Owners of private pools want to drop a machine into the water, walk away, and lift out a clean filter's worth of dirt two hours later, with no hose or floating cable. We need a cordless tracked pool cleaning robot that cleans floor and walls. One adult carries it, and empties it at the poolside without tools. It lives outdoors in sun and chlorinated water.

It must charge from the charger that we already sell: 25.2 V, 1.8 A, 5.5 × 2.5 mm barrel plug, for packs of 21.6 V nominal. Packs under 100 Wh ship under the lighter lithium rules.

We are a mid-sized appliance maker. Presswork, machining, plastics, rubber, castings, extrusions, bent tube, textiles, painting and electronics are all available in house or from regional suppliers.

| Need | Target or limit |
|---|---|
| Volume | 30,000 a year |
| Works cost | 130 euro |
| Size, closed (length × width × height) | 400 × 420 × 270 mm |
| Dry mass | 8 kg at most |
| Run time | 2 h at a mean draw of 48 W |
| Battery | under 100 Wh |
| Water | IP68 at 2.5 m depth, 5 to 35 °C |
| Flow through a clean filter | 10 m³/h |
| Dirt held | 2.5 litres, grains down to 0.2 mm |
| Travel speed at nominal voltage | 8 m/min |
| Walls | climbs and holds on vertical tile |
| Lifting | 130 N pull at the carrying point |
| Safety | a 12 mm test finger reaches no running impeller or gear |

---

**What the water asks for**

The robot must sink, but only just, or it will not climb. At 8 kg or less it may displace no more than 8 litres, so most of the hull must flood. At 2.5 m the outside pressure is 0.025 N/mm². On land the worst load is the 130 N pull, with water still draining out. Two hours at 48 W is 96 Wh, and the shipping limit is 100 Wh, so there is almost no energy to waste.

**Layout: what floods and what stays dry**

| Choice | Taken | Alternative | Why it loses |
|---|---|---|---|
| Dry space | one sealed box in a flooded hull | sealed hull behind the filter | about 9 litres of air against 8 kg: it floats |
| Dirt | basket lifted out from above | door in the underside | the user turns over a dripping 8 kg machine |
| Outlet | straight up, mid-robot | to the rear | nothing presses the robot to a wall |
| Brush drive | geared from the track wheels | own motor | another motor and sealed shaft, against the cost aim |

The basket fills one end, the box lies in the middle and the brushes are at the other end. Water rises through a 150 × 22 mm inlet into the basket, passes the mesh, flows round the box and leaves through the deck. The carry handle is at the brush end. When the robot hangs from it, the opposite end is lowest, and two flaps there let the water out.

Each track runs on two equal wheels 195 mm apart. The cleats reach 80 mm from the axles, so the tracks meet a wall 7.5 mm before the handle does and start to climb.

**Staying on a wall**

At an estimated 11.5 m³/h (3.2 l/s) through the 58.4 mm duct, the jet presses with ρQ²/A = 3.8 N. Two foam floats of about 200 cm³ each on the box trim the flooded weight to an estimated 1.2 N. That is under 2 % of its 68 N on land, so they must be resized once a robot is weighed. An empty robot then needs friction of 1.2 / 3.8 = 0.32. Each 100 g of sand adds about 0.6 N, so a sandy basket will bring it down: even at a friction of 1, the limit is (3.8 − 1.2) / 0.6 × 100 g = 430 g. The controller has to take the walls first, while the basket is nearly empty, and the buyer must say how much sand the robot has to carry up, as a stronger jet would cost run time.

**Pump and filter**

The impeller is 57 mm across with a 42 mm pitch. At 2,700 rpm it sweeps 2,380 mm² × 42 mm × 45/s = 16 m³/h without slip, so 10 m³/h needs 62 % of that. If the path loses 0.05 bar, 3.2 l/s takes 16 W of water power, against a rated 0.14 N m × 283 rad/s = 40 W at the shaft. A 45 W motor fits if the impeller is 40 % efficient. But the mean draw leaves 21.6 V × 1.8 A − 11 W = 28 W, which asks for 57 %; the blades must be proven or improved to that.

The basket walls have about 386 cm² of windows under 180 micron mesh. Bars at most about 6.5 mm apart guard the impeller from below. The outlet grille's widest opening takes an 11.3 mm circle.

The funnel in the basket's floor clears the inlet's collar by about 0.4 mm, and the slits beside the basket lid's clasp are 1.5 mm wide. Both would let 0.2 mm grains past the mesh. So a soft lip round the collar bears on the funnel. Free, it stands 1 mm past the funnel's wall. A basket that rises to the top lid takes 0.4 mm of that, and one that sits off centre another 0.4 mm, which leaves 1 − 0.4 − 0.4 = 0.2 mm to press. Under the slits a screen is welded to the basket lid, and its foot covers 1 mm of the basket's rim.

One way out is left. The clasp hooks 2.8 mm below the lid's seat, under a rim of 2.5 mm, so the water can lift the basket lid by 2.8 − 2.5 = 0.3 mm there, and 0.2 mm grains fit through. A soft lip under the lid's edge must close this gap.

The pump motor loses about 11 W in a closed plastic box. It hangs on a 3 mm aluminium plate, and a soft pad leads the heat into the box's wetted top. The can should stay near 65 °C in 35 °C water, which is to be tested.

**Two motors for tracks and brushes**

The wheel axis lies outside the box, so the gear motor sits 50 mm nearer the middle. Its 12-tooth pinion turns a 62-tooth ring inside the drive wheel. The same ring turns a 12-tooth gear on the brush half.

- Speed: 120 rpm at 24 V is 108 rpm at 21.6 V, or 20.9 rpm at the wheel. With 455 mm of track per turn, that is 9.5 m/min.
- Need: weight and drag come to about 3 N, or 0.1 N m per wheel. The floor can load a brush with at most 5 N × 41 mm = 0.2 N m at a friction of 1. I allow 0.3 N m with its bushes, which is 1.55 N m at the wheel.
- Supply: 0.6 N m × 62/12 = 3.1 N m before losses. I count on 2.3 N m against a need of 1.65 N m.
- Teeth: a 6 N m stall puts 97 N on a tooth. Over the 6.5 mm that really engages, 97 / (6.5 × 2 × 0.3) = 25 MPa, which acetal stands.

The pinion's hub runs in a bush in the box's trunnion, so the tooth load stays off the gearbox and seals. The trunnion sits in a slot of the chassis, which sets the mesh.

The brushes turn the same way as the wheels and throw dirt toward the inlet when the brush end leads. In reverse they throw it away. That saves a motor, but the controller must clean with the brush end leading, and a trial must show what reversing leaves behind.

**Keeping the box dry**

The box is a cup 248 × 102 mm with 4 mm walls, closed from below by a tray on a silicone gasket and 14 screws. Its top, taken as a simply supported strip, sees 0.75 × 0.025 × 102² / 4² = 12 MPa. PC-ABS yields near 50 MPa, which covers even three times that at a hole. Each of the three shafts has two 8 × 22 × 7 twin-lip seals with grease between them. A relief valve vents a failing cell.

The pack is 21.6 V × 4.6 Ah = 99.4 Wh. The charging socket and the button sit on the deck. Their leads have angled plugs and enter the box through two glands, with loops long enough to lay the top beside the chassis. No cable enters the lid or crosses the basket bay.

**Materials and processes at 30,000 a year**

Nearly every shape is hollow, ribbed and wet. Injection moulding puts bosses, snaps and bearing seats into one shot, and this volume pays for the tools.

| Pieces | Material | Process | What it asks or gives |
|---|---|---|---|
| Chassis, brush cores | ABS | moulded | draft; side slides for the chassis' stubs |
| Shell, pump deck | ABS, painted | moulded | paint shields the cheaper resin from sun |
| Lid, handle, covers, panels | ASA | moulded | stands sun unpainted |
| Basket, its lid and the clasp's screen | PP | moulded | bends at the clasp, melts into the mesh |
| Wheels, gears, rollers | acetal | moulded | runs wet without grease |
| Wheel bushes | HDPE | moulded | a different plastic from the wheel |
| Tracks, brush skins, scraper, collar lip | TPE | moulded | stretched or pulled into place |
| Box, tray | PC-ABS V0 | moulded | flame-retardant round the cells |
| Hinge arms | PBT-GF30 | moulded | stiff, takes up little water |
| Impeller | PA6-GF30 | moulded | parting winds up with the blades |
| Meshes | fabric | die cut | flat blanks |
| Pump plate; motor brackets | aluminium; galvanised steel | stamped | flat, or one bend |

**Lifting it out**

The handle is an upturned channel 24 mm wide. Taken as a beam of 166 mm between its legs, 130 N gives 5,400 N mm and about 6 MPa; ASA yields near 45 MPa. Four 4.2 mm screws pass the load to the shell, and six more pass it to the chassis.

**Building and servicing**

1. Fit motors, seals, board and pack into the box, close it, and leak-test it.
2. Add pinions, impeller and duct, then lower the box into the chassis and lay the floats on it.
3. Build the top with its lid, plug in the two leads, and screw it on from below.
4. Hang the brushes, fit the wheels, lever the tracks on, then add covers and panels.
5. Drop in the basket.

Tracks and brushes come off from outside. A new battery means removing the tracks, the drive wheels, the top and the box, which is a workshop job.

**Check against the brief**

| Target | Verdict |
|---|---|
| Size | met: about 356 × 381 × 241 mm, over cleats, panel brows, handle and brush fins |
| Mass 8 kg | estimated at 6.9 kg; to be weighed |
| Run time | 96 of 99.4 Wh, so only with a new pack; an aged or cold one will miss it, and the 100 Wh limit bars a larger one. May such a pack run shorter? That is for the buyer to say; to be tested |
| Battery, charger | met: 99.4 Wh; 6 × 4.2 V = 25.2 V; 5.5 × 2.5 mm socket, rated 3 A |
| IP68, 2.5 m | box top at 12 MPa; seals to be tested |
| 5 to 35 °C | motor heat to be tested |
| Flow | estimated at 11.5 m³/h; to be tested |
| Dirt | volume met: about 2.8 litres; the 180 micron mesh stops 0.2 mm grains, and the collar's lip and the clasp's screen close two ways past it, but the basket lid can lift 0.3 mm at its clasp and let such grains out: missed, until a soft lip under its edge closes that gap; the seal of both lips and the force to seat the basket are to be tested |
| Speed | met: 9.5 m/min at 21.6 V |
| Walls | empty, to be tested; missed with much sand in the basket |
| 130 N | bar at 6 MPa; screw bosses to be tested |
| Test finger | met: 11.3 mm at the grille, about 6.5 mm below the impeller, webs over the gears with slots only 6 mm wide |
| Emptying | met without tools: the lid's latch and the basket's clasp bend open by hand |
| Sun, chlorine | not shown: the bare ABS chassis must pass sun ageing or change to ASA; acetal, TPE and seals must pass ageing in chlorinated water |
| Cost | not costed, which is due before release against 130 euro; served by the shared brush drive and one main process |

One more weak spot: the tracks have no tensioner. They rely on 0.85 % of stretch, which TPE will partly lose with age. If an aged track skips teeth on trial, the idlers need adjustable stubs before release.

**Open points**

The model that follows doesn't have these yet:

- Pump and pack to suit the buyer's answers on sand and run time: hold up release.
- Soft lip under the basket lid's edge: holds up release.

design.py (build123d, millimetres) builds the pieces and their assembly, and ends with product, the parts list, where each made piece names the folder of its shop programs. Its other words: bodies: what moves as one, the first standing still; joins: how the copies of a body hold; joints: a tree, each at 0 in the pose drawn; stops: copies that meet at the end of a range; couples: gears, screws, belts and cables; cables: drawn only; order: each copy with the way it comes from, and how far; show: about six seconds of the product at work; comes_out: pulls right out; limbs: a latch, tab or flap that bends as part of its piece; yearly: how many are made in a year; spec: the ratings, loads, sizes and flows of such a product; drives: what moves each axis. Part 1 of 3:

FILE: design.py
"""Cordless tracked pool cleaning robot, top lid open. x across, y along travel (latch end -y, brush end +y), z up."""
import math
from functools import cache

from build123d import *


# Mouldings
WALL, DRAFT, FINE = 2.5, 1.0, 0.55  # usual wall; draft of walls, and of ribs and bores
PILOT = {2.9: 2.3, 3.5: 2.8, 4.2: 3.3}  # cored holes for thread-forming screws
CLEAR = {2.9: 3.4, 3.5: 4.2, 4.2: 4.9}
PIN_SEAT = {2: 1.96, 4: 3.92, 8: 7.92}  # holes that grip a grooved pin

# Running gear. Its pieces have z outward from the chassis' side.
SIDE_X, AXLE_Z = 143, 80
PITCH, RUN_PITCHES, WHEEL_RIBS = 13, 15, 35
WHEEL_Y, PITCH_R = PITCH * RUN_PITCHES / 2, PITCH * WHEEL_RIBS / (2 * math.pi)
TRACK_Z, TRACK_W = 4.5, 38
BAND_IN, BAND_OUT, TOOTH_R, GUIDE_R = 71, 74, 67.7, 63.5  # radii on a wheel; the cleats reach AXLE_Z
RIM_Z, RIM_R, WEB_Z = (6, 32), 67.4, (18, 21)
TRACK_STRETCH, TRACK_RUN = 0.5, 2 * WHEEL_Y - 2  # proud ribs and short runs stretch the track by 7 mm, 0.85 %
STUB_D, STUB_L, BUSH_D, HUB_D, WHEEL_PLAY = 26, 30, 31, 38, 0.24
COVER_R, COVER_Z, SPOKES, HOOK_R = 69, 39.5, 5, 29
PANEL_R, PANEL_END, PANEL_POSTS, PANEL_POST_L = 70.3, 64, (-46, 46), 20
MODULE, RING_TEETH, PINION_TEETH, SHIFT, FACE = 2, 62, 12, 0.4, 7.8
MESH_R = MODULE * (RING_TEETH - PINION_TEETH) / 2
PINION_Z, PINION_FOOT, SHAFT_END = WEB_Z[0] - FACE - 1.3, -3.8, 12
MOTOR_Y, SLOT_W, RETAINER_HOOKS, RETAINER_CATCH = WHEEL_Y - MESH_R, 29.2, (24, 55), -4.1

# Brush halves
BRUSH_R, BRUSH_Z = 41, 40  # the fins bend against the floor
BRUSH_Y = WHEEL_Y + math.sqrt(MESH_R**2 - (AXLE_Z - BRUSH_Z) ** 2)
BRUSH_OUT, BRUSH_L, CORE_R, FINS, FIN_PARTS, KEYS = -4.5, 132, 25, 8, 6, 3
JOURNAL_D, HEX_AF, HEX_L, BUSH_BOSS_L = 16, 12, 20, 7
SUPPORT_W, SUPPORT_T, SUPPORT_SCREWS, AXLE_D = 10, 3.1, (-14.5, 14.5), 8
FLOOD_HOLES, FLOOD_D, FLOOD_R = 6, 8, 16  # in both ends of each half, so that it fills and drains

# Chassis
TUB_WALL, FLOOR_Z, SEAM_Z, END_Y, BAND_X, BAND_UP = 3.5, 17.5, 88, 170.5, 134, 3.5
TUB = [(-END_Y - 0.5, 110), (-END_Y + 0.5, FLOOR_Z, 58), (END_Y - 0.5, FLOOR_Z, 58), (END_Y + 0.5, 110)]
CHEEK = [(-167, 70), (-164, 156, 70), (164, 156, 70), (167, 70)]
ROOF_Z, SPRUE_AT = 83, (0, 0)
BAY = [(84.5, 0), (86, ROOF_Z, 24), (200, ROOF_Z), (200, 0)]
INLET_Y, INLET, COLLAR_Z = -82, (150, 22), 45
GUIDE_X, GUIDE_Y, GUIDE_TOP, GUIDE_REACH = 80, -77, 60, 11  # ramps that lead the basket to its funnel
SCRAPER_Y, SCRAPER_L, SCRAPER_PARTS, PLUG_X = -105, 240, 10, (-105, -63, -21, 21, 63, 105)
SHELF_Z, SIDE_SCREWS = 144, ((134, -128), (134, -58))
POST_Z, POST_AT, POST_FOOT = 172, (122, 93), 60  # a driver reaches these screws behind the brushes
ROD_X, ROD_Y, ROD_Z, ROD_L = 64, -172, 76.5, 100
ROLLER_DX, ROLLER_D, ROLLER_W, POCKET_W, SADDLE_DX, SADDLE_UP = 39, 10, 7.5, 13, 29, 3.5
DRAIN_W, DRAIN_H, KNUCKLE_L, DRAIN_OPEN = 92, 17, 46, 132

# Upper shell, deck and carry handle
SHELL_X, LEDGE_Z, STEP_Y, CROWN_Z = 146.5, 169, -20, 226
LEDGE = [(0, 40), (0, LEDGE_Z), (-143, LEDGE_Z, 110), (-200, 101), (-200, 40)]
HUMP = [(0, 227, 1500), (97, 222.5, 30), (115, 217, 4), (129.5, 199, 3), (134.5, 196.5, 1.5), (135.5, 189, 3), (152, 179), (152, 150)]
HUMP_PATH = [(0, 108), (80, 84), (0, 40)]  # (radius, angle) or (0, length), toward the brush end
TAIL = [(-10, 60), (-10, 162), (END_Y - 1, 162, 70), (END_Y + 1, 60)]
# x, front at the seam, top, radius between them
NOSE = [(0, 170.5, 178, 58), (28, 170.5, 178, 58.8), (55, 170.5, 178, 61), (78, 170.5, 177.9, 63.4), (96, 170.5, 177.7, 65.4), (110, 170.5, 177.1, 67),
        (120, 170.5, 176, 68.2), (127, 170.5, 174.6, 69), (133, 170.5, 172.6, 69.6)]
FENDER = [(135, 174.2, 171.7, 77), (139, 174.2, 169.5, 77), (143, 174.2, 166.2, 76), (148, 174.2, 160.4, 72)]
OPENING = [(0, -156.8), (72, -156.3), (128, -142.5, 12), (128, STEP_Y + 4)]
GRIP_TOP, GRIP_FOOT, GRIP_Y, CATCH_X, CATCH_Z, CATCH_Y = (55, 146), (26, 105), -160.8, 35, 130, -164.9
DECK_X, DECK_END, DECK_Z, DECK_SEAT, DECK_SCREWS = 70, 78, 224, 214.5, ((58, -6), (20, 68))
PUMP_Y, GRILLE_D, OUTLET_D, COLLAR_R, SLEEVE_Z = 5, 65, 61.4, 38, 214.5
SILL_X, SILL_Y, SILL_Z = 79, -23.5, 219  # the step in front of the deck, which the lid laps
PORT_AT, BUTTON_AT, PORT_D, BUTTON_D, KEY_FLAT = (-46, 56), (46, 56), 12, 16, 0.8
CROWN_VENT, DECK_VENT, VENT_D = (30, 84), (60, 36), 4  # they let the air out as it sinks
GRIP_BAR = (146, 170)  # the tracks meet a wall 7.5 before the handle
HANDLE = [(95, 46, 5), (93, GRIP_BAR[1], 45), (-93, GRIP_BAR[1], 45), (-95, 46, 5), (-73, 46, 5), (-70, GRIP_BAR[0], 24), (70, GRIP_BAR[0], 24), (73, 46, 5)]
HANDLE_TOP = [(30, 190), (30, 226), (72, 240, 80), (152, 240, 80), (200, 228), (200, 190)]
HANDLE_LOW, HANDLE_SCREWS, HANDLE_VENTS = 220.5, ((83.5, 68), (83, 92)), ((82.5, 105, 90), (74.5, 147, 130), (0, 153, 0))

# Top lid, drawn shut
PIVOT_Y, PIVOT_Z, LID_OPEN, LID_BACK = 5, 214, 125, -21
LID = [(0, 227, 1500), (97, 222.5, 62), (116, 217, 48), (135, 200, 85), (153, 171), (153, 168)]
LID_PATH = [(400, 14.6), (62, 71), (0, 30)]
LID_PLAN = [(100, -175), (136.5, -143, 30), (143.5, -90, 300), (147, LID_BACK - 9, 100), (147, LID_BACK)]
RIM = [(0, -152.3), (71, -151), (119.5, -139.5, 9), (119, -58, 12), (64, -63), (0, -62.5)]
RIM_GAP, RIM_RIB_PITCH, RIM_BACK, SKIRT_X, SKIRT_RIBS = 6, 10, -48, 133.5, (-33, -54.5, -76, -102)
TRIM = [(0, -145.5), (65, -144, 42), (83.5, -46, 2), (67.5, -46, 2), (54, -117, 24), (0, -118)]
CLIPS = [(0, -133.5, 90, 22, 10), (65.6, -95, -11.5, 13.5, 22), (-65.6, -95, 11.5, 13.5, 22)]  # window: x, y, turn, between the clips, along them
ARM_X, ARM_W, ARM_T, PLATE, PLATE_T, PLATE_Y, PLATE_Z, PLATE_PITCH = 88, 12, 7, (43, 19), 2.5, -36.5, 211.9, 24.5
ARM_PATH = [(31, 187, 0), (34, 222, 25), (34, 262, 28), (34, 298, 22), (36, 330, 8), (0, 0, 0)]  # from the pivot: distance, angle, bend radius
BRACKET_Z, BRACKET_SCREWS = 212.5, (26, 37)
CATCH_W, NIB_Y, LIP_FREE = 8.2, -163.2, (-165.9, 141.5)  # the lip bends below this y, z
LIP_ROOT, LIP_TIP, LATCH_BEND = (53.5, -164.4, 146), (40, -171.5, 127), 7.5

# Filter basket; its lid lies on a slope
BASKET_WALL, BASKET_Z, BASKET_TAPER, SLOPE, SLOPE_AT = 2, 31.5, 4, 23, (0, -153, 153)
BASKET = [(0, -143.8), (70, -143.3), (111.4, -132.5, 4), (111.4, -53.9, 24)]  # at its foot
BASKET_RIM = [(0, -154.6), (72, -154.1), (124.8, -140.8, 10), (124.8, -39.1, 35)]
BASKET_LID = [(0, 0.8), (72, 1.3), (122.8, 15, 9), (122.8, 122, 35)]
PLATEAU, LID_WALL, MESH_T, MESH_HOLE = 8, 3, 0.3, 8
WINDOWS = [[(57, 100, 3), (101, 100, 7), (100.5, 62.5, 3), (56.5, 62.5, 12)], [(3.8, 100, 3), (44.5, 100, 3), (44, 62.5, 8), (3.8, 62.5, 3)],
           [(56, 19.5, 4), (72, 19.5, 8), (101, 28, 4), (101.5, 45.5, 4), (56, 45.5, 12)], [(4, 19.5, 3), (43.3, 19.5, 4), (43.3, 45.5, 10), (4, 45.5, 3)]]
PEGS, BAIL_AT, BAIL_TOP, CLASP_W, CLASP_BEND = ((103, 100), (105.5, 27)), (49.7, 55), 34, 28, 10
STUD_X, STUD_TOP = 57.6, PLATEAU + 2  # the shut top lid stands half a millimetre over these studs and the handle
RIM_EDGE, CLASP_EDGE, CLASP_T, CLASP_TIP = 122.6, 120.6, 2.4, -11.5  # the clasp hooks under a notch in the rim, and ends in a finger tab
LID_PIN, LID_EYE_X, LID_THROAT, LID_SWING = (1, 2.7), 66, 1.8, 187
CHIMNEY_Z, FUNNEL, FLAP_EYE_X, FLAP_THROAT, FLAP_PIN = 70, 4.5, 60, 1.7, (INLET_Y + 18, 70.5)
FLAP_OPEN, FLAP_TAIL = 70, 7  # two tails stop the flap short of upright
# walls with mesh: width of a window, columns, tops of the two rows
BASKET_WINDOWS = {"back": (38, 4, (104, 174)), "front": (30, 4, (86, 134)), "side": (44, 1, (94, 148))}
WINDOW_FOOT, WINDOW_BAR = 42, 5

# Sealed motor box
BOX, BOX_Y, BOX_WALL, BOX_DRAFT, BOX_Z, JOINT_Z, TRAY_Z = (248, 102, 8), 20, 4, 0.7, 146, 48, 23
FLANGE, FLANGE_T, GROOVE, GASKET_T = 10, 4, 5, 3
BOX_SCREWS = [(x, BOX_Y + s * (BOX[1] / 2 + 6)) for x in (-108, -54, 0, 54, 108) for s in (-1, 1)] + [(s * (BOX[0] / 2 + 6), y) for y in (-10, 26) for s in (-1, 1)]
EAR_AT, EAR_END = (132, 8), 137.5
SEAL_D, SEAL_W, SHAFT_D, SHAFT_FLAT = 22, 7, 8, 7  # rotary shaft seal 8 x 22 x 7; two on each shaft, with silicone grease between them
MOTOR_X, MOTOR_PCD, SPIGOT_D, SPIGOT_L, SHEET, FOOT_SCREWS, FOOT_Y = 114, 30, 18, 10, 2, (96, 106), 19
SIDE_SEAL_X, PUMP_SEAL_Z, TRUNNION_D = MOTOR_X + SPIGOT_L + 0.2, 143, 29.4
TRUNNION_END, TOWER_TOP = SIDE_SEAL_X + 2 * SEAL_W + 9.6, PUMP_SEAL_Z + 2 * SEAL_W + 1
PUMP_Z, PUMP_D, PUMP_L, PUMP_NOSE, PUMP_PCD, PUMP_POSTS, WING_POST = 135.5, 57, 76, 7, 38, ((-26.5, -24.5), (26.5, -24.5), (0, 38)), (-74, -3)
PUMP_PLATE_T, HEAT_PAD_T = 3, 4
DUCT_Z, DUCT_TOP, DUCT_BORE, IMPELLER_Z, IMPELLER_D, BLADES, BLADE_ARC, BLADE_PITCH = 167, 211.5, 58.4, 176, 57, 3, 95, 42
GUARD_BARS, GUARD_R = 24, (30.5, 33.2)  # 6.5 apart at the most
IMPELLER_TOP, GLAND_AT, VALVE_AT = 15, (101, -5), (60, -8)
PACK, STRAP_X, STRAP_SPAN, PAD = (222, 70, 20.5), 72, 79, (15, 60, 3)
PACK_Z = TRAY_Z + BOX_WALL
STRAP_Z = PACK_Z + PACK[2] + PAD[2] * 2 / 3  # the foam pads are squeezed by a third
BOARD, BOARD_AT, BOARD_HOLES = (60, 86, 1.6), (61, 20, 122), ((19, -37.5), (-24.5, -37.5), (24.5, 31), (-24.5, 31))
# The floats lie on the box, toward the brush end. Flooded, the robot then weighs 1.2 N, which the pump's jet holds on a wall.
FLOAT, FLOAT_AT, FLOAT_KEY, FLOAT_KEY_X, FLOAT_RELIEF = (96, 76, 30), (90, 46), (2, 30, 12), 22, 3

# Bought parts
PAN_HEAD = {2.9: (5.5, 2.41), 3.5: (6.6, 2.9), 4.2: (8, 3.49), 3: (5.6, 2.4), 4: (8, 3.1)}
GEARBOX, MOTOR_CAN, ENCODER_L, TAPPED = (36, 36), (27.7, 38), 10, 8
LEAD_D, SOCKET_FLANGE, SOCKET_TOP, CAP_UP, DESICCANT, BOARD_HOLE = 4, 1.5, 11, 3.1, (26, 45, 5), 4
GLAND_THREAD, VALVE_THREAD, LOCKNUT = 12, 10, 5
REAR_L, REAR_THREAD, PLUG_TURN, PLUG_ARM = 22, 6.5, 19, 24  # M8 connectors behind the key and the socket, and their angled plugs
PLUGS = {"battery": (-13.5, -36), "pump": (-23.5, -25), "charger": (24.5, -27), "button": (24.5, -15), "left motor": (-16, -2), "right motor": (16, -2)}  # from the board's middle


# Shapes that the mouldings share

def both(half):
    """Corners of an outline that is symmetric about u = 0, from its right half."""
    return [*half, *[(-u, *rest) for u, *rest in reversed(half) if u]]


def rect(w, h, r=0, u=0, v=0):
    return [(u + a * w / 2, v + b * h / 2, r) for a, b in ((-1, -1), (1, -1), (1, 1), (-1, 1))]


def polar(r, angle):
    return r * math.cos(math.radians(angle)), r * math.sin(math.radians(angle))


def lean(height, draft=FINE):
    return abs(height) * math.tan(math.radians(draft))


def outline(corners, grow=0.0, z=0.0):
    """A closed wire through corners (u, v) or (u, v, radius), moved outward by grow."""
    points = [Vector(c[0], c[1], z) for c in corners]
    hand = math.copysign(1, sum(a.X * b.Y - a.Y * b.X for a, b in zip(points, points[1:] + points[:1])))
    bends = []
    for k, corner in enumerate(corners):
        come, go = (points[k] - points[k - 1]).normalized(), (points[(k + 1) % len(points)] - points[k]).normalized()
        turn = math.atan2(come.cross(go).Z, come.dot(go))
        at = points[k] + Vector(come.Y + go.Y, -come.X - go.X) * (hand * grow / (1 + come.dot(go)))
        if len(corner) > 2 and corner[2]:
            radius = max(corner[2] + grow * math.copysign(1, turn * hand), 0.3)
            leg = radius * math.tan(abs(turn) / 2)
            bends.append((at - come * leg, at + (go - come).normalized() * radius * (1 / math.cos(turn / 2) - 1), at + go * leg))
        else:
            bends.append((at,))
    edges = []
    for bend, after in zip(bends, bends[1:] + bends[:1]):
        if len(bend) > 1:
            edges.append(Edge.make_three_point_arc(*bend))
        edges.append(Edge.make_line(bend[-1], after[0]))
    return Wire(edges)


def stack(corners, rows, on=Plane.XY):
    """A solid through one outline at several heights: rows of (z, grow)."""
    wires = [on * outline(corners, grow, z) for z, grow in rows]
    sides = [Face(Wire.make_polygon([a @ 0, a @ 1, b @ 1, b @ 0])) if a.geom_type == GeomType.LINE else Face.make_surface_from_curves(a, b)
             for low, high in zip(wires, wires[1:]) for a, b in zip(low.edges(), high.edges())]
    return Solid(Shell([Face(wires[0]), *sides, Face(wires[-1])]))


def taper(corners, z0, z1, draft=DRAFT, grow=0.0, on=Plane.XY):
    """An outline drawn from z0 to z1, narrowing by the draft."""
    if not draft:
        return Solid.extrude(Face(on * outline(corners, grow, z0)), on.z_dir * (z1 - z0))
    return stack(corners, [(z0, grow), (z1, grow - lean(z1 - z0, draft))], on)


def across(corners, half=200, grow=0.0):
    """A side profile (y, z) drawn across the robot."""
    return taper(corners, -half, half, 0, grow, Plane.YZ)


def block(x0, x1, y0, y1, z0, z1):
    return Solid.make_box(x1 - x0, y1 - y0, z1 - z0, Plane((x0, y0, z0)))


def post(u, v, d, z0, z1, draft=FINE, on=Plane.XY):
    """A round boss, or the core pin of a hole, d across at z0."""
    foot = Plane(on.from_local_coords((u, v, z0)), x_dir=on.x_dir, z_dir=on.z_dir * math.copysign(1, z1 - z0))
    return Solid.make_cone(d / 2, d / 2 - lean(z1 - z0, draft), abs(z1 - z0), foot) if draft else Solid.make_cylinder(d / 2, abs(z1 - z0), foot)


def pin(u, v, d, z0, z1, on=Plane.XY):
    return post(u, v, d, z0, z1, 0, on)


def pilot(u, v, screw, mouth, floor, on=Plane.XY):
    """The cored hole for a thread-forming screw."""
    return post(u, v, PILOT[screw], mouth, floor, FINE, on)


def rib(a, b, thick, z0, z1, draft=FINE, on=Plane.XY):
    """A rib from a to b, thick at z0."""
    a, b = Vector(*a), Vector(*b)
    side = Vector(0, 0, 1).cross(b - a).normalized() * (thick / 2)
    return taper([(p.X, p.Y) for p in (a - side, b - side, b + side, a + side)], z0, z1, draft, on=on)


def band(path, thick):
    """Corners of a strip along a path of (u, v, bend radius)."""
    points, sides = [Vector(u, v) for u, v, _ in path], ([], [])
    for k, (_, _, radius) in enumerate(path):
        ways = [(b - a).normalized() for a, b in zip(points[max(k - 1, 0):], points[max(k - 1, 0) + 1:k + 2])]
        come, go = ways[0], ways[-1]
        for side, s in zip(sides, (1, -1)):
            p = points[k] + Vector(come.Y + go.Y, -come.X - go.X) * (s * thick / 2 / (1 + come.dot(go)))
            side.append((p.X, p.Y, radius and radius + s * math.copysign(thick / 2, come.cross(go).Z)))
    return sides[0] + sides[1][::-1]


def turned(profile):
    """A solid of revolution about z from corners (r, z) or (r, z, radius)."""
    return Solid.revolve(Face(Plane.XZ * outline(profile)), 360, Axis.Z)


def pair(*solids):
    return [s for one in solids for s in (one, one.mirror(Plane.YZ))]


def around(solid, count, start=0.0):
    return [solid.rotate(Axis.Z, start + 360 * k / count) for k in range(count)]


def swept(half, y, way, path, inset):
    """A cross-section (x, z) carried from y along straights and arcs that bend down; way is 1 toward +y."""
    face, place, parts = Face(Plane.XZ.offset(-y) * outline(both([*half[:-1], (half[-1][0], half[-1][1] - inset)]), -inset)), Location(), []
    for radius, run in path:
        if radius:
            parts.append(place * Solid.revolve(face, run, Axis((0, y, CROWN_Z - radius), (-way, 0, 0))))
            place *= Pos(0, y, CROWN_Z - radius) * Rot(-way * run, 0, 0) * Pos(0, -y, radius - CROWN_Z)
        else:
            parts.append(place * Solid.extrude(face, (0, way * run, 0)))
            place *= Pos(0, way * run, 0)
    return parts[0].fuse(*parts[1:]).solid()


def involute(teeth, root, tip, play, z0, z1):
    """Shifted 20 degree teeth, the first along x; with play they are the gaps of an inner ring."""
    pitch, pressure = MODULE * teeth / 2, math.radians(20)
    base, thick = pitch * math.cos(pressure), MODULE * (math.pi / 2 + 2 * SHIFT * math.tan(pressure)) + play
    roll = lambda angle: math.tan(angle) - angle
    half = lambda r: math.degrees(thick / 2 / pitch + roll(pressure) - roll(math.acos(min(base / r, 1))))
    at = lambda r, k, side: (*polar(r, 360 * k / teeth + side * half(r)), z0)
    flank, edges = (root, (max(root, base) + tip) / 2, tip), []  # each flank is one arc through three points of the involute
    for k in range(teeth):
        edges += [Edge.make_three_point_arc(*[at(r, k, -1) for r in flank]), Edge.make_line(at(tip, k, -1), at(tip, k, 1)),
                  Edge.make_three_point_arc(*[at(r, k, 1) for r in flank[::-1]]), Edge.make_line(at(root, k, 1), at(root, k + 1, -1))]
    return Solid.extrude(Face(Wire(edges)), (0, 0, z1 - z0))


def d_shaft(play, z0, z1, draft=0):
    """The motors' 8 mm shaft with its flat toward x; with play and draft, a socket that widens from its end z1 to its mouth z0."""
    return post(0, 0, SHAFT_D + play, z1, z0, -draft) & taper(rect(SHAFT_FLAT + 2, 12, 0, (SHAFT_FLAT - SHAFT_D) / 2 - 1), z1, z0, -draft, play / 2)


def hexagon(flats):
    return [polar(flats / math.sqrt(3), 60 * k) for k in range(6)]


RIGHT = Plane((SIDE_X, 0, AXLE_Z), x_dir=(0, 1, 0), z_dir=(1, 0, 0))
LEFT = Plane((-SIDE_X, 0, AXLE_Z), x_dir=(0, -1, 0), z_dir=(-1, 0, 0))
FRONT = Plane((0, ROD_Y, ROD_Z), x_dir=(1, 0, 0), z_dir=(0, -1, 0))
SLOPED = Plane(SLOPE_AT, x_dir=(1, 0, 0), z_dir=(0, *polar(1, 90 + SLOPE)))


# Upper shell, deck and carry handle

def nose(inset):
    """The rounded latch end, with a fender beside each track."""
    def section(x, front, top, radius):
        drop = inset * math.hypot(1, max(abs(x) - 115, 0) / 30)
        return Plane.YZ * outline([(inset - front - 0.5, 60), (inset - front + 1.5, top - drop, radius - drop), (0, top - drop), (0, 60)], z=x)
    middle, fender = [(x + inset * (x == NOSE[-1][0]), *row) for x, *row in NOSE], [(x + inset * (x == FENDER[0][0]), *row) for x, *row in FENDER]
    rows = [(-x, *row) for x, *row in middle[:0:-1]] + middle
    sides = pair(Solid.make_loft([section(*row) for row in (middle[-1], *fender)], ruled=True))
    return Solid.make_loft([section(*row) for row in rows]).fuse(*sides, tol=1e-3)


def finger_recess(grow):
    (top_x, top_z), (foot_x, foot_z) = GRIP_TOP, GRIP_FOOT
    flare = (top_x - foot_x) / (top_z - foot_z)
    shape = both([(foot_x, foot_z, 2), (foot_x + flare * 70, foot_z + 70)])
    ramp = [(CATCH_Y + 0.4, CATCH_Z + 4.5), (GRIP_Y + 0.2, top_z - 1), (GRIP_Y + 0.7, 180)]  # it leads the lid's catches to their slots
    cheeks = stack(shape, [(-CATCH_Y - 7, grow - 2.7), (180, grow + 2.5)], Plane.XZ) & across([(-190, 90), (CATCH_Y - 0.7, 90), *ramp, (-190, 180)], grow=grow)
    hollow = taper(rect(2 * foot_x, 30, 0, 0, GRIP_Y - 15), 100, 180, -DRAFT, grow) & across([(-190, 94), (-150, 118), (-150, 190), (-190, 190)], grow=grow)
    return [cheeks, hollow]


@cache
def hump(inset):
    return swept(HUMP, STEP_Y - 10, 1, HUMP_PATH, inset)


@cache
def shell_body(inset):
    """The shell's outside; with an inset, the room within it."""
    with BuildPart() as body:
        add(nose(inset) & across(LEDGE, grow=-inset))
        add(hump(inset) & across([(STEP_Y - 1.2, 100), (STEP_Y + 0.15, 240), (200, 240), (200, 100)], grow=-inset))
        add(across(TAIL, grow=-inset))
        ridge = stack(rect(11, 64, 2, DECK_X + 5.5, STEP_Y + 34), [(DECK_SEAT, -inset), (DECK_Z - inset / 2, -inset - 0.2), (CROWN_Z + 0.5 - inset, -inset - 2)])
        add(pair(ridge))
        add(taper(rect(2 * SHELL_X, 400), SEAM_Z - 2 * inset, 240, FINE, -inset), mode=Mode.INTERSECT)
        seat = taper(rect(2 * DECK_X + 0.6, 2 * DECK_END + 0.6, 12), DECK_SEAT - inset, 235, -DRAFT, inset)
        add([seat, *finger_recess(inset)], mode=Mode.SUBTRACT)
    return body.part.solid()


def shell_undersides():
    """The wheel arches, and the mouth under the deck through which the water reaches the pump."""
    link = 180 + LID_OPEN - ARM_PATH[-2][1]
    stop_z = PIVOT_Z - lean(PIVOT_Y - STEP_Y - WALL + 0.17, -link) + ARM_T / 2 / math.cos(math.radians(link))  # the open lid's arms bear on this edge
    side, top = OPENING[-1][0], DECK_SEAT - WALL - 0.2
    mouth = both([(side + 0.6, 150), (side, 189, 4), (ARM_X + 8.3, 200), (ARM_X + 8, stop_z), (ARM_X - 8, stop_z), (ARM_X - 9, top)])
    return [*pair(taper(CHEEK, SIDE_X - 0.5, 150, 0, -4, Plane.YZ)), taper(mouth, -STEP_Y - 4, -STEP_Y + 3, 0, on=Plane.XZ)]


def catch_slots():
    return pair(taper(rect(10, 4.5, 0, CATCH_X, CATCH_Z - 0.25), -GRIP_Y - 1.5, 181, -FINE, on=Plane.XZ))


def make_shell():
    with BuildPart() as shell:
        add(shell_body(0))
        add(shell_body(WALL), mode=Mode.SUBTRACT)
        add([*shell_undersides(), taper(both(OPENING), 140, LEDGE_Z + 1, 0)], mode=Mode.SUBTRACT)
        # beads that locate the lid
        beads = [taper(band([(-93, -153.4, 0), (-72, -158.6, 40), (72, -158.6, 40), (93, -153.4, 0)], 2.2), 140, 160), *pair(rib((137.2, -100), (138.6, -32), 2.2, 165, 175))]
        crest = across(LEDGE, grow=2.5) - across(LEDGE, grow=-1)
        add([*[bead & crest for bead in beads], *pair(block(DECK_X + 0.6, SILL_X, SILL_Y, STEP_Y + 1, SILL_Z - WALL, SILL_Z))])
        # screw bosses
        bosses = [post(x, y, 8.4, SHELF_Z, 200, -FINE) for x, y in SIDE_SCREWS] + [post(*POST_AT, 8.4, POST_Z, 220, -FINE), rib(POST_AT, (SIDE_X, POST_AT[1]), 1.4, POST_Z + 2, 220, -FINE)]
        over = Vector(FLOAT_AT[0] + FLOAT_KEY_X + 3, FLOAT_AT[1])  # a cross of ribs presses half a millimetre into each float
        bosses += [rib(over - arm, over + arm, 1.2, BOX_Z + FLOAT[2] - 0.5, 225, -FINE) for arm in (Vector(8, 0), Vector(0, 12))]
        bosses += [rib((x, y), (SIDE_X + 1.5, y), 1.5, 156.5, 175, -FINE) for x, y in SIDE_SCREWS]
        bosses += [post(ARM_X, PIVOT_Y + dy, 7, BRACKET_Z, 230, -FINE) for dy in BRACKET_SCREWS]
        bosses += [rib((x, PIVOT_Y + 12), (x, PIVOT_Y + 55), 1.4, BRACKET_Z, 230, -FINE) for x in (ARM_X - 3, ARM_X + 3)]
        bosses += [post(x, y, 10, handle_seat(y), 230, -FINE) for x, y in HANDLE_SCREWS]
        add(pair(*[boss & shell_body(WALL / 2) for boss in bosses]))
        holes = [pilot(x, y, 4.2, SHELF_Z, top) for (x, y), top in zip(SIDE_SCREWS, (159, 166))] + [pilot(*POST_AT, 4.2, POST_Z, 215) & shell_body(WALL / 2).moved(Pos(0, 0, -1))]
        holes += [pilot(ARM_X, PIVOT_Y + dy, 3.5, BRACKET_Z, BRACKET_Z + 8) for dy in BRACKET_SCREWS]
        holes += [pin(x, y, CLEAR[4.2], 210, 230) for x, y in HANDLE_SCREWS] + [pin(x, y, CLEAR[3.5], 210, 216) for x, y in DECK_SCREWS]
        holes += [pin(*BUTTON_AT, 26, 210, 216), pin(*CROWN_VENT, VENT_D, 218, 230)]
        add([*pair(*holes), *catch_slots(), pin(0, PUMP_Y, GRILLE_D + 4, 205, 216)], mode=Mode.SUBTRACT)
    return shell.part


def handle_seat(y):
    """Height of the spot face for a handle screw under the shell."""
    return 219.5 if y < DECK_END else 217.5


@cache
def deck_body(inset):
    with BuildPart() as body:
        add(taper(both([(DECK_X, STEP_Y), (DECK_X, DECK_END, 11.7)]), DECK_SEAT - inset, DECK_Z - inset, grow=-inset))
        add(post(0, PUMP_Y, 2 * (COLLAR_R - inset), DECK_SEAT - inset, DECK_Z - inset, DRAFT))
        add(taper(both([(DECK_X - 0.3, SILL_Y), (DECK_X - 0.3, STEP_Y + 6)]), DECK_SEAT - inset, SILL_Z - inset, grow=-inset))
        add(post(0, PUMP_Y, 2 * (COLLAR_R + WALL - inset), DECK_SEAT - inset, SILL_Z - inset, DRAFT) & block(-50, 50, -50, STEP_Y, 200, 230))
    return body.part.solid()


def keyed(d, z0, z1, play=0.0):
    """A threaded body whose flat keeps it from turning; with play, its hole."""
    return pin(0, 0, d + play, z0, z1) & block(-d, d, KEY_FLAT - (d + play) / 2, d, z0, z1)


def make_pump_deck():
    with BuildPart() as deck:
        add(deck_body(0))
        fillet(deck.faces().sort_by(Axis.Z)[-1].edges(), 1.2)
        add(deck_body(WALL), mode=Mode.SUBTRACT)
        add(post(0, PUMP_Y, OUTLET_D + 4, SLEEVE_Z, DECK_Z - 1, -FINE))
        add(pair(*[post(x, y, 7, DECK_SEAT, DECK_Z - 1, -FINE) for x, y in DECK_SCREWS]))
        holes = [post(0, PUMP_Y, OUTLET_D, SLEEVE_Z, DECK_Z, -FINE), Pos(PORT_AT) * keyed(PORT_D, 215, 230, 0.2), Pos(BUTTON_AT) * keyed(BUTTON_D, 215, 230, 0.2)]
        add([*holes, *pair(pin(*DECK_VENT, VENT_D, 215, 230), *[pilot(x, y, 3.5, DECK_SEAT, DECK_Z - 1.8) for x, y in DECK_SCREWS])], mode=Mode.SUBTRACT)
    return deck.part


@cache
def handle_body(inset):
    with BuildPart() as body:
        add(taper(HANDLE, HANDLE_LOW - inset, 245, 2, -inset))
        add(across(HANDLE_TOP, grow=-inset), mode=Mode.INTERSECT)
        fillet([e for e in body.edges() if e.bounding_box().min.Z > HANDLE_LOW + 5], 3.6 - inset)
    return body.part.solid()


def make_carry_handle():
    """An upturned channel; each of its cells has a vent."""
    with BuildPart() as handle:
        add(handle_body(0))
        add(handle_body(WALL), mode=Mode.SUBTRACT)
        inside = [post(x, y, 8.4, HANDLE_LOW, 242, -FINE) for x, y in HANDLE_SCREWS]
        inside += [rib(a, b, 1.3, HANDLE_LOW + 1, 242, -FINE) for a, b in (((68, 118), (97, 118)), ((40, GRIP_BAR[0] - 2), (40, GRIP_BAR[1] + 2)))]
        add(pair(*[part & handle_body(WALL / 2) for part in inside]))
        vents = [Location((x, y, 0), turn) * taper(rect(12, VENT_D, 1.8), 232, 245, 0) for x, y, turn in HANDLE_VENTS]
        add([hump(0), vents[-1], *pair(*vents[:-1], *[pilot(x, y, 4.2, 219, handle_seat(y) + 16.6) for x, y in HANDLE_SCREWS])], mode=Mode.SUBTRACT)
    return handle.part


def make_outlet_grille():
    """The outlet's web, with two snap tabs. z = 0 lies on the deck."""
    r, foot, catch = OUTLET_D / 2 - 0.2, DUCT_TOP + 0.5 - DECK_Z, SLEEVE_Z - DECK_Z - 0.1
    with BuildPart() as grille:
        add(turned([(r - 1.7, foot), (r - 0.15, foot), (r, 0), (GRILLE_D / 2, 0), (GRILLE_D / 2 - 0.05, 3, 1.5), (r - 1.9, 3)]))
        add([rib((s * 20, v), (s * 35, v), 1.5, -0.5, foot - 1, -FINE) for s in (-1, 1) for v in (-6, 6)], mode=Mode.SUBTRACT)
        barb = turned([(r - 1, foot), (r - 0.2, foot), (r + 0.8, catch - 0.6), (r + 0.8, catch), (r - 1, catch)]) & block(0, 40, -4.5, 4.5, foot, 0)
        web = [rib(polar(7, 30), polar(r - 1, 30), 1.6, 3, -3.5), *[rib(polar(k, -31), polar(k, 31), 1.6, 3, -3.5) for k in (7.2, 19.3)]]
        add([*pair(barb), *[bar for one in web for bar in around(one, 6)]])
    return grille.part


# Top lid and its hinges, drawn shut

@cache
def dome(inset):
    """The lid's curved top, or what lies deeper than inset under it."""
    return swept(LID, STEP_Y + 1, -1, LID_PATH, inset)


@cache
def lid_body(inset):
    """The lid's outside with the channel for its trim; with an inset, the room under it."""
    with BuildPart() as body:
        add(dome(inset))
        plan = taper(both(LID_PLAN), 130, 230, FINE, 0.3 - inset)
        add(plan + block(-SKIRT_X, SKIRT_X, -40, 0, 140, 230) if inset else plan, mode=Mode.INTERSECT)
        add(taper(both(TRIM), 180, 230, -DRAFT, 0.8 * inset - 0.5) - dome(inset + WALL), mode=Mode.SUBTRACT)
    return body.part.solid()


def lid_lip():
    """The tongue at the latch end and its two catches."""
    (root_x, root_y, root_z), (tip_x, tip_y, tip_z) = LIP_ROOT, LIP_TIP
    tongue = across([(root_y - 0.9, root_z + 6), (root_y - 1, root_z), (tip_y - 0.6, tip_z), (tip_y + 0.8, tip_z - 0.5), (root_y + 0.5, root_z - 0.6), (root_y + 0.9, root_z + 6)])
    shape = taper(both([(tip_x, tip_z - 0.2, 4), (root_x - 2, root_z - 3), (root_x - 1.5, root_z + 7)]), 150, 180, 0, on=Plane.XZ)
    nib = [(tip_y + 0.8, CATCH_Z - 1.8), (NIB_Y - 1.6, CATCH_Z - 1.2), (NIB_Y, CATCH_Z + 1.2), (NIB_Y, CATCH_Z + 1.7), (tip_y + 2.2, CATCH_Z + 1.9)]
    pockets = [taper(rect(2.7, 4, 0, CATCH_X + s * 1.8, CATCH_Z - 1.5), -NIB_Y, -tip_y - 2.9, on=Plane.XZ) for s in (-1, 1)]
    catch = taper(nib, CATCH_X - CATCH_W / 2, CATCH_X + CATCH_W / 2, 0, on=Plane.YZ).cut(*pockets)
    return [tongue & shape, *pair(catch)]


def lid_rim(grow, foot=163):
    return taper(both(RIM), foot, 228, -FINE, grow + 0.45) - taper(both(RIM), foot, 228, FINE, grow - 0.45)


def lid_laps():
    """Right half of the lips that shut the hull against the pool: on the bead behind the finger recess, and on the sill."""
    end = 6 * RIM_RIB_PITCH
    front = (lid_rim(RIM_GAP, 146) & block(0, end, -200, -100, 100, 200)) + rib((end, RIM[0][1] - RIM_GAP + 1.4), (end, -168), 1.2, 146, 200, -FINE)
    back = rib((-1, SILL_Y + 0.8), (SILL_X, SILL_Y + 0.8), 1.3, SILL_Z + 0.4, 226, -FINE) + post(0, PUMP_Y, 2 * (COLLAR_R + WALL), SILL_Z + 0.4, 226, -FINE)
    return [front - across(LEDGE, grow=2.8), back & block(0, 200, -200, SILL_Y + 1.4, 200, 230)]


def lid_ribs():
    """Right half of the two rims and their cross ribs, which stiffen the lid."""
    ribs = [lid_rim(0), lid_rim(RIM_GAP), rib((0, RIM_BACK), (118, RIM_BACK), 1.2, 203, 228, -FINE)]
    for x in [RIM_RIB_PITCH * k for k in range(12)]:
        front = RIM[1][1] + max(x - RIM[1][0], 0) * 0.237 - 1.3 * max(1 - x / RIM[1][0], 0)
        ribs.append(rib((x, front), (x, front - 14), 1.2, 163, 200, -FINE))
        ribs.append(rib((0.955 * x, RIM[-1][1] + max(x - 67, 0) * 0.09), (0.955 * x, RIM_BACK), 1.2, 203, 228, -FINE))
    ribs += [rib(a, b, 1.2, 163, 215, -FINE) for a, b in (((117.4, -138.2), (127, -148)), ((119.5, -132), (132, -132)), ((119.5, -122), (132, -122)))]
    return ribs[0].fuse(*ribs[1:]).cut(block(-200, 0, -200, 0, 100, 240)).cut(taper(rect(400, 400), -60, 12.5, 0, on=SLOPED)).cut(dome(WALL + 7))


def clip_windows():
    return [Location((x, y, 0), turn) * block(-wide / 2, wide / 2, -long / 2, long / 2, 185, 230) for x, y, turn, wide, long in CLIPS]


def clip_frames():
    """The lips at the ends of the clips' windows."""
    lips = [Location((x, y, 0), turn) * block(-wide / 2, wide / 2, v - 0.6, v + 0.6, 185, 230) for x, y, turn, wide, long in CLIPS[:2] for v in (-long / 2 - 0.6, long / 2 + 0.6)]
    return [(lip & dome(WALL + 1)) - dome(2 * WALL + 1.5) for lip in lips if lip.center().X > 0]


def make_top_lid():
    with BuildPart() as lid:
        add(lid_body(0) & block(0, 200, -200, 0, 100, 240))
        add(lid_body(WALL), mode=Mode.SUBTRACT)
        skirt = [rib((SKIRT_X, LID_BACK - 1), (SKIRT_X + 0.6, -130), 1.4, 160, 205, -FINE), *[rib((SKIRT_X, y), (148, y), 1.4, LEDGE_Z + 3, 205, -FINE) for y in SKIRT_RIBS]]
        skirt += [rib((ARM_X + PLATE[0] / 2 + 1, y), (SKIRT_X, y), 1.3, 197, 225, -FINE) - dome(WALL + 5) for y in (-37, -26.5)]
        seat = rect(PLATE[0] + 0.6, PLATE[1] + 0.6, 3, ARM_X, PLATE_Y)
        seats = [(taper(seat, PLATE_Z - 2, 226, -FINE, 1.3) - taper(seat, PLATE_Z - 2, 226, FINE)) - block(0, 200, PLATE_Y + PLATE[1] / 2 - 3, 0, 200, 230)]
        seats += [post(ARM_X + s * PLATE_PITCH / 2, PLATE_Y, 7.5, PLATE_Z, 226, -FINE) for s in (-1, 1)] + [rib((ARM_X - 22.5, PLATE_Y), (ARM_X + 22.5, PLATE_Y), 1.4, PLATE_Z + 0.5, 226, -FINE)]
        seats += [rib((x, PLATE_Y - PLATE[1] / 2 - 1), (x, PLATE_Y + PLATE[1] / 2), 1.4, PLATE_Z, 226, -FINE) for x in (ARM_X - PLATE_PITCH / 2, ARM_X + PLATE_PITCH / 2)]  # the plate bears on these
        brow = taper(band([(-32, -37, 0), (0, -47.5, 60), (32, -37, 6), (65.5, -37, 0)], 1.3), 218, 226, -FINE) & block(0, 200, -200, 0, 100, 240)
        foot = rib((STUD_X, RIM_BACK - 8), (STUD_X, RIM_BACK), 1.8, 200, 226, -FINE) - taper(rect(400, 400), -60, STUD_TOP + 0.5, 0, on=SLOPED)  # it holds the basket down
        add([lid_ribs().fuse(brow, foot, *lid_laps(), *skirt, *seats) & lid_body(WALL / 2), *clip_frames()])
        add(across(LEDGE, grow=0.05), mode=Mode.SUBTRACT)
        holes = [pin(ARM_X + s * PLATE_PITCH / 2, PLATE_Y, PILOT[3.5], PLATE_Z, PLATE_Z + 7.7) for s in (-1, 1)]
        add([pin(0, PUMP_Y, 2 * COLLAR_R + 2, 215, 230), *holes, *clip_windows()], mode=Mode.SUBTRACT)
        mirror(about=Plane.YZ)
        add(lid_lip())
    return lid.part


def trim_clips(x, y, turn, wide, long):
    """Two tongues that pass a window of the lid; one hooks under its edge."""
    place, clips = Location((x, y, 0), turn), []
    for s in (-1, 1):
        ends = []
        for v in (1.5 - long / 2, long / 2 - 1.5):
            edge = (place * Pos(s * wide / 2, v)).position
            z = max(hit.Z for hit, _ in dome(2 * WALL).find_intersection_points(Axis(edge, (0, 0, 1)))) - 0.3
            barb = [(0.7, 0), (0.69, -0.6)] if s == math.copysign(1, x) else []
            hook = [(-1.7, 7), (0.05, 7), (-0.03, 0), *barb, (-0.6, -3.2), (-1.55, -3.2)]
            ends.append(place * Wire.make_polygon([(s * (wide / 2 + u), v * (1 + dz / 300), z + dz) for u, dz in hook]))
        clips.append(Solid.make_loft(ends, ruled=True) & dome(1))
    return clips


def make_lid_trim():
    with BuildPart() as trim:
        add(taper(both(TRIM), 180, 230, FINE, -0.45) & dome(-0.4))
        add(dome(WALL), mode=Mode.SUBTRACT)
        add([clip for window in CLIPS for clip in trim_clips(*window)])
    return trim.part


def make_hinge_arm():
    """Gooseneck with its plate. The pivot is the z axis; x points to the brush end, y up."""
    path = [(*polar(r, angle), bend) for r, angle, bend in ARM_PATH]
    u, v, half = PLATE_Y - PIVOT_Y, PLATE_Z - PIVOT_Z, ARM_W / 2
    back = u + PLATE[1] / 2
    with BuildPart() as arm:
        add(stack(band(path, ARM_T), [(-half, -0.06), (0, 0), (half, -0.06)]))
        add([post(0, 0, 8, 0, s * half) for s in (-1, 1)])
        flutes = band([*path[:-1], (*polar(5.6, ARM_PATH[-2][1]), 0)], 2.2)
        add([taper(flutes, s * half, s * 1.2, FINE) for s in (-1, 1)], mode=Mode.SUBTRACT)
        add(block(-50, 0, v, 10, -10, 10) - pin(0, 0, 20, -10, 10), mode=Mode.SUBTRACT)
        seat = v + lean(PLATE_PITCH / 2)
        angle = [(u - PLATE[1] / 2, seat), (back, seat), (back, v - 8), (back - 2.2, v - 8), (back - 2.2, 2 * v - seat - PLATE_T), (u - PLATE[1] / 2, 2 * v - seat - PLATE_T)]
        plate = stack(angle, [(z, -lean(z)) for z in (-PLATE[0] / 2, 0, PLATE[0] / 2)])
        add(plate & taper(rect(PLATE[1] + 10.2, PLATE[0] + 0.01, 3.2, u + 5), -20, 20, 0, on=Plane.XZ))
        add(taper([(u - 8.5, v - 2), (back - 1, v - 2), (back - 1, v - 10), (u + 3, v - 8)], -1.5, 1.5, 0))
        add(stack([(back - 1, v - 0.1), (back + 3.6, v - 0.1), (back + 4.5, v - 3.6), (back - 1, v - 3.6)], [(-half - 0.1, -0.07), (0, 0), (half + 0.1, -0.07)]))  # ties both flanges to the plate
        holes = [pin(u, s * PLATE_PITCH / 2, CLEAR[3.5], -v - 1, -v + 5, Plane.XZ) for s in (-1, 1)]
        add([*holes, pin(0, 0, 4.25, -half, half)], mode=Mode.SUBTRACT)
    return arm.part


def make_hinge_bracket():
    """Fork for a hinge pin, which lies along x through the origin."""
    top, half, end = BRACKET_Z - PIVOT_Z, ARM_W / 2 + 0.3, BRACKET_SCREWS[-1] + 6
    foot = top - PLATE_T
    with BuildPart() as bracket:
        add(taper(rect(2 * half + 2, end - 20, 0, 0, (end + 20) / 2), foot, top, 0))
        cheek = taper([(-4.5, foot), (end, foot), (end - 0.5, top + 2), (30, 4.3), (-4.3, 4.3, 4)], 0, 20, 0, on=Plane.YZ)
        add(pair(cheek & rib((half + 1.85, -10), (half + 1.85, 50), 3.7, foot, 6)))
        add([pin(0, 0, PIN_SEAT[4], -20, 20, Plane.YZ), *[pin(0, v, CLEAR[3.5], foot, top) for v in BRACKET_SCREWS]], mode=Mode.SUBTRACT)
    return bracket.part


# Chassis and what hangs under it

ROLLER_X = [s * ROD_X + k * ROLLER_DX for s in (-1, 1) for k in (-1, 1)]
SADDLE_X = [s * ROD_X + k * SADDLE_DX for s in (-1, 1) for k in (-1, 1)]


def tub(grow):
    """The hull, which stands out in a band beside each track."""
    rows = [(BAND_X - 1 - grow / 2, grow), (BAND_X + 1 - grow / 2, grow + BAND_UP), (SIDE_X + 3, grow + BAND_UP)]
    return stack(TUB, [(-x, g) for x, g in rows[::-1]] + rows, Plane.YZ)


def screw_niche(x, y, grow):
    """The groove in the chassis' side through which a driver reaches a shell screw."""
    return taper(rect(24, 10, 4.5, x + 7, y), SHELF_Z - TUB_WALL + grow, 5, -FINE, grow)


@cache
def chassis_room(wall):
    """The inside of the chassis; with a thinner wall it reaches into the moulding."""
    with BuildPart() as room:
        add(tub(-wall) + block(-150, 150, -END_Y + wall + 0.3, END_Y - wall - 0.3, 95, 170))
        add(taper(rect(2 * (SIDE_X - wall + 0.4), 400), 170, 0, FINE), mode=Mode.INTERSECT)
        pockets = [taper(rect(POCKET_W + 2 * wall - 1, 20, 1.5, x, ROD_Y + ROLLER_D / 2 + wall - 9.5), ROD_Z + 7 + wall, 30, -FINE) for x in ROLLER_X]
        add([across(BAY, grow=wall), *pockets, *pair(*[screw_niche(x, y, wall - 0.4) for x, y in SIDE_SCREWS])], mode=Mode.SUBTRACT)
    return room.part.solid()


def stub(u, on):
    """A wheel's stub: a slotted ring round a ribbed screw boss."""
    solid = post(u, 0, STUB_D, 0, STUB_L, on=on) - post(u, 0, STUB_D - 4.2, STUB_L, -0.5, on=on)
    solid -= rib((u - 20, 0), (u + 20, 0), 4.2, STUB_L, STUB_L - 8, on=on)
    webs = [rib((u - a, -b), (u + a, b), 2.2, -0.5, STUB_L - 4, on=on) for a, b in (polar(11.5, 45), polar(11.5, 135))]
    return solid.fuse(post(u, 0, 9.2, -0.5, STUB_L, on=on), *webs) - pilot(u, 0, 4.2, STUB_L, 0, on)


def side_openings():
    """The seat of a brush's bush, and the slot in which a trunnion of the motor box sets the pinion's mesh."""
    return [pin(BRUSH_Y, BRUSH_Z - AXLE_Z, JOURNAL_D + 2, -5, BUSH_BOSS_L, RIGHT), taper(rect(SLOT_W, 120, SLOT_W / 2 - 0.5, MOTOR_Y, 60 - SLOT_W / 2), -5, 1, -FINE, on=RIGHT)]


def front_openings():
    """Pockets of two rollers, the groove of their rod and a drain port."""
    holes = [taper(rect(POCKET_W, 22, 1.5, ROD_X + s * ROLLER_DX, -4), -ROLLER_D / 2 - 0.8, 3, -DRAFT, on=FRONT) for s in (-1, 1)]
    holes += [pilot(ROD_X + s * SADDLE_DX, SADDLE_UP, 2.9, 2, -6, FRONT) for s in (-1, 1)] + [taper(rect(KNUCKLE_L - 2, 7.5, 1, ROD_X, -10.5), -9, 1, -DRAFT, on=FRONT)]
    return holes + [taper(rect(ROD_L + 0.6, 3.1, 0, ROD_X), -1.5, 2, 0, on=FRONT), pin(ROD_Y, ROD_Z, 6.6, ROD_X - KNUCKLE_L / 2 - 0.4, ROD_X + KNUCKLE_L / 2 + 0.4, Plane.YZ)]


def cheek_bead():
    """It fills the gap between a cheek and the shell's wheel arch."""
    strip = taper(CHEEK, SIDE_X - 1, SIDE_X + 2, 0, -1, Plane.YZ) - taper(CHEEK, SIDE_X - 1, SIDE_X + 2, 0, -3.5, Plane.YZ)
    return (strip & taper(rect(2 * (SHELL_X - WALL - 0.2), 400), SEAM_Z, 170, FINE)) - block(0, 200, MOTOR_Y - SLOT_W / 2 - 7, MOTOR_Y + SLOT_W / 2 + 7, 0, 200)


def fin(profile, on, at, thick=2.4):
    """An upright rib on the floor with a profile in Plane.XZ or Plane.YZ, at that y or x."""
    a, b = ((-200, at), (200, at)) if on == Plane.XZ else ((at, -200), (at, 200))
    return taper(profile, -200, 200, 0, on=on) & rib(a, b, thick, FLOOR_Z - 2, 70) & tub(-1)


def floor_fins():
    """Gussets of an ear's post, one of which centres the box, and the ramps beside and behind the basket."""
    (x, y), seat, wall, side, back = EAR_AT, JOINT_Z - FLANGE_T, SIDE_X - 2, BASKET[-1][0] + 0.7, BASKET[-1][1] + 0.7
    return [fin([(x, 0), (wall, 0), (wall, seat + 17), (EAR_END + 1.7, seat + 17), (EAR_END + 0.3, seat + 9), (EAR_END + 0.2, seat - 0.5), (x, seat - 0.5)], Plane.XZ, y),
            fin([(y - 20, FLOOR_Z + 1), (y + 20, FLOOR_Z + 1), (y + 3, seat - 0.5), (y - 3, seat - 0.5)], Plane.YZ, x),
            fin([(side - 0.4, 0), (wall, 0), (wall, GUIDE_TOP), (side + GUIDE_REACH, GUIDE_TOP), (side, BASKET_Z + 1.5)], Plane.XZ, GUIDE_Y),
            fin([(back - 0.4, 0), (back + GUIDE_REACH + 0.6, 0), (back + GUIDE_REACH, GUIDE_TOP), (back + GUIDE_REACH - 1.2, GUIDE_TOP), (back, BASKET_Z + 1.5)], Plane.YZ, GUIDE_X)]

def make_chassis():
    with BuildPart() as chassis:
        add(tub(0) & block(-150, 150, -200, 200, 0, SEAM_Z))
        add(taper(TUB, SIDE_X, SIDE_X + 4, 0, BAND_UP - 2.2, Plane.YZ), mode=Mode.SUBTRACT)
        add(taper(TUB, -SIDE_X, -SIDE_X - 4, 0, BAND_UP - 2.2, Plane.YZ), mode=Mode.SUBTRACT)
        add(across(CHEEK, SIDE_X) - block(5 - SIDE_X, SIDE_X - 5, -200, 200, 0, 200))
        add([chassis_room(TUB_WALL), across(BAY) & taper(rect(2 * (SIDE_X - TUB_WALL + 0.4), 500), 0, 100, FINE)], mode=Mode.SUBTRACT)
        # inside: niches and posts for the shell's screws, seats of the box and the basket, the inlet
        inside = [screw_niche(x, y, TUB_WALL - 0.4) & block(0, SIDE_X - 1, -200, 0, SEAM_Z - 1, 170) for x, y in SIDE_SCREWS]
        inside += [post(*POST_AT, 14.4, POST_Z, POST_FOOT, -FINE) - across(BAY, grow=1), post(*EAR_AT, 8.4, JOINT_Z - FLANGE_T, FLOOR_Z, -FINE), *floor_fins()]
        inside += [rib((x, -26), (x, 66), 1.8, FLOOR_Z + 1, TRAY_Z, 0) for x in (35, 95)] + [rib((x, -128), (x, -50), 1.8, FLOOR_Z + 1, BASKET_Z) & tub(-1) for x in (86, 96)]
        inside += [post(0, BRUSH_Y + dy, 7.4, ROOF_Z + 1, ROOF_Z + 12) for dy in SUPPORT_SCREWS]
        collar = stack(rect(*INLET, 5, 0, INLET_Y), [(FLOOR_Z + 1, 2.45), (COLLAR_Z - 2.5, 2), (COLLAR_Z, 0.8)])
        add([*pair(*inside[:-2]), *inside[-2:], collar, post(*SPRUE_AT, 5, FLOOR_Z, FLOOR_Z - BAND_UP, 5)])
        # outside: stubs, posts of the side panels, brush bearings, seats of the rollers' rods and the drain flaps
        outside = [stub(u, RIGHT) for u in (-WHEEL_Y, WHEEL_Y)] + [post(0, v, 8.8, -0.5, PANEL_POST_L, on=RIGHT) for v in PANEL_POSTS]
        outside += [post(BRUSH_Y, BRUSH_Z - AXLE_Z, JOURNAL_D + 8, -0.5, BUSH_BOSS_L, on=RIGHT)]
        outside += [taper(rect(6.6, 10, 1.5, ROD_X + s * SADDLE_DX, 2), -2.5, 1.5, on=FRONT) for s in (-1, 1)]
        outside += [taper(rect(7, 6, 1.5, ROD_X + s * (ROD_L / 2 - 1.3)), -2.5, 0.5, on=FRONT) for s in (-1, 1)]
        outside += [taper(rect(KNUCKLE_L + 2, 11.5, 2, ROD_X, -10.5), -6, 0, on=FRONT)]
        add(pair(*outside, *cheek_bead().solids()))
        holes = [screw_niche(x, y, 0) for x, y in SIDE_SCREWS] + [post(*POST_AT, 9.4, POST_Z - TUB_WALL, POST_FOOT, -FINE), pin(*POST_AT, CLEAR[4.2], POST_Z - TUB_WALL, POST_Z)]
        holes += [pin(x, y, CLEAR[4.2], SHELF_Z - TUB_WALL, SHELF_Z) for x, y in SIDE_SCREWS] + [pilot(*EAR_AT, 4.2, JOINT_Z - FLANGE_T, FLOOR_Z + 3)]
        holes += [pilot(0, v, 4.2, PANEL_POST_L, 0, RIGHT) for v in PANEL_POSTS] + side_openings() + front_openings()
        holes = pair(*holes) + [pilot(0, BRUSH_Y + dy, 3.5, ROOF_Z, ROOF_Z + 10.6) for dy in SUPPORT_SCREWS]
        holes += [taper(rect(*INLET, 5, 0, INLET_Y), COLLAR_Z, FLOOR_Z - 1, -DRAFT), *[pin(x, SCRAPER_Y, 4, FLOOR_Z - 1, FLOOR_Z + 4) for x in PLUG_X]]
        add(holes, mode=Mode.SUBTRACT)
    return chassis.part


def make_guide_roller():
    r, w, hub = ROLLER_D / 2, ROLLER_W / 2, POCKET_W / 2 - 0.3
    with BuildPart() as roller:
        add(turned([(1.65, -hub), (2.9, -hub), (3, -w), (r - 0.1, -w, 1), (r, 0), (r - 0.1, w, 1), (3, w), (2.9, hub), (1.65, hub)]))
    return roller.part


def make_drain_flap():
    """Hangs on the rollers' rod, which lies along x; z points outward."""
    with BuildPart() as flap:
        with BuildSketch():
            with Locations((0, -DRAIN_H / 2 - 0.5)):
                Rectangle(KNUCKLE_L, DRAIN_H - 1)
            with Locations((0, -DRAIN_H / 2 - 3.25)):
                RectangleRounded(DRAIN_W, DRAIN_H - 6.5, 2)
        extrude(amount=2)
        add(pin(0, 0, 5.8, -KNUCKLE_L / 2, KNUCKLE_L / 2, Plane.YZ))
        with BuildSketch(Plane.XY.offset(2)):
            with Locations((0, 3.5 - DRAIN_H)), GridLocations(16, 1, 5, 1):
                Rectangle(8, 4)
        extrude(amount=1)
        add([pin(0, 0, 3.4, -KNUCKLE_L / 2, KNUCKLE_L / 2, Plane.YZ), block(-14, 14, -4, 4, -4, 0)], mode=Mode.SUBTRACT)
    return flap.part


def make_scraper_strip():
    """A slit lip in front of the inlet, with plugs that pull through the floor. z = 0 lies on its underside."""
    with BuildPart() as scraper:
        add(taper(rect(SCRAPER_L, 10, 2), 0, -2))
        part = SCRAPER_L / SCRAPER_PARTS
        add([taper(rect(part - 1.5, 2, 0, part * (k + 0.5) - SCRAPER_L / 2), -2, 3 - FLOOR_Z) for k in range(SCRAPER_PARTS)])
        plug = turned([(0, 0), (2, 0), (2, TUB_WALL), (2.6, TUB_WALL), (2.6, TUB_WALL + 0.6), (1.2, TUB_WALL + 3), (0, TUB_WALL + 3)])
        add([Pos(x, 0) * plug for x in PLUG_X])
    return scraper.part


def make_collar_lip():
    """Keeps dirt out of the gap between the inlet's collar and the basket. Drawn free: the collar stretches it, and the basket's funnel bends its edge in by 1 mm."""
    inlet, floor = rect(*INLET, 5, 0, INLET_Y), FLOOR_Z + TUB_WALL
    with BuildPart() as lip:
        add(stack(inlet, [(floor, 3.9), (BASKET_Z - 1.5, 3.7), (BASKET_Z + 3, 5.75)])
            - stack(inlet, [(floor - 1, 2.2), (BASKET_Z - 1.5, 2.05), (BASKET_Z - 0.9, 3.1), (BASKET_Z + 3.5, 5.07)]))
    return lip.part


def make_float():
    """Its inner half, toward -x, stands clear of the box, which the water cools there."""
    with BuildPart() as foam:
        add(taper(rect(*FLOAT[:2], 6), 0, FLOAT[2]))
        add([taper(rect(*FLOAT_KEY[:2], 0, FLOAT_KEY_X), 0, FLOAT_KEY[2], grow=0.2), block(-FLOAT[0], 0, -FLOAT[1], FLOAT[1], 0, FLOAT_RELIEF)], mode=Mode.SUBTRACT)
    return foam.part


# Tracks, wheels and brushes

def on_track(s):
    """The place s along the track from the top of its -x wheel; y points outward, and the origin lies a wheel's radius within."""
    lap, s = divmod(s, TRACK_RUN + math.pi * PITCH_R)
    return Rot(0, 0, 180 * lap) * Location((min(s, TRACK_RUN) - TRACK_RUN / 2, 0, 0), -math.degrees(max(s - TRACK_RUN, 0) / PITCH_R))


def make_track():  # drawn at its free length, and moulded as the oval that it runs in instead of as a ring
    z0, z1, links = TRACK_Z, TRACK_Z + TRACK_W, 2 * RUN_PITCHES + WHEEL_RIBS
    free_pitch = 2 * (TRACK_RUN + math.pi * PITCH_R) / links
    with BuildPart() as cleat:
        add(taper([(-1.7, BAND_OUT - 1), (1.7, BAND_OUT - 1), (0.9, AXLE_Z), (-0.9, AXLE_Z)], z0, z1, 0))
        fillet(cleat.edges().group_by(Axis.Y)[-1].filter_by(Axis.X), 3.5)
    tooth = taper([(-4.1, BAND_IN + 1), (4.1, BAND_IN + 1), (3.2, TOOTH_R), (-3.2, TOOTH_R)], z0, RIM_Z[1] + 0.8, 0)
    guide = taper([(-4.1, BAND_IN + 1), (4.1, BAND_IN + 1), (3.2, TOOTH_R), (2, GUIDE_R), (-2, GUIDE_R), (-3.2, TOOTH_R)], RIM_Z[1] + 0.8, COVER_Z - 1, 0)
    link = [cleat.part.solid(), (tooth + guide).solid()]
    with BuildPart() as track:
        with BuildSketch(Plane.XY.offset(z0)):
            SlotCenterToCenter(TRACK_RUN, 2 * BAND_OUT)
            SlotCenterToCenter(TRACK_RUN, 2 * BAND_IN, mode=Mode.SUBTRACT)
        extrude(amount=TRACK_W)
        add([on_track(free_pitch * k) * part for k in range(links) for part in link])
    return track.part
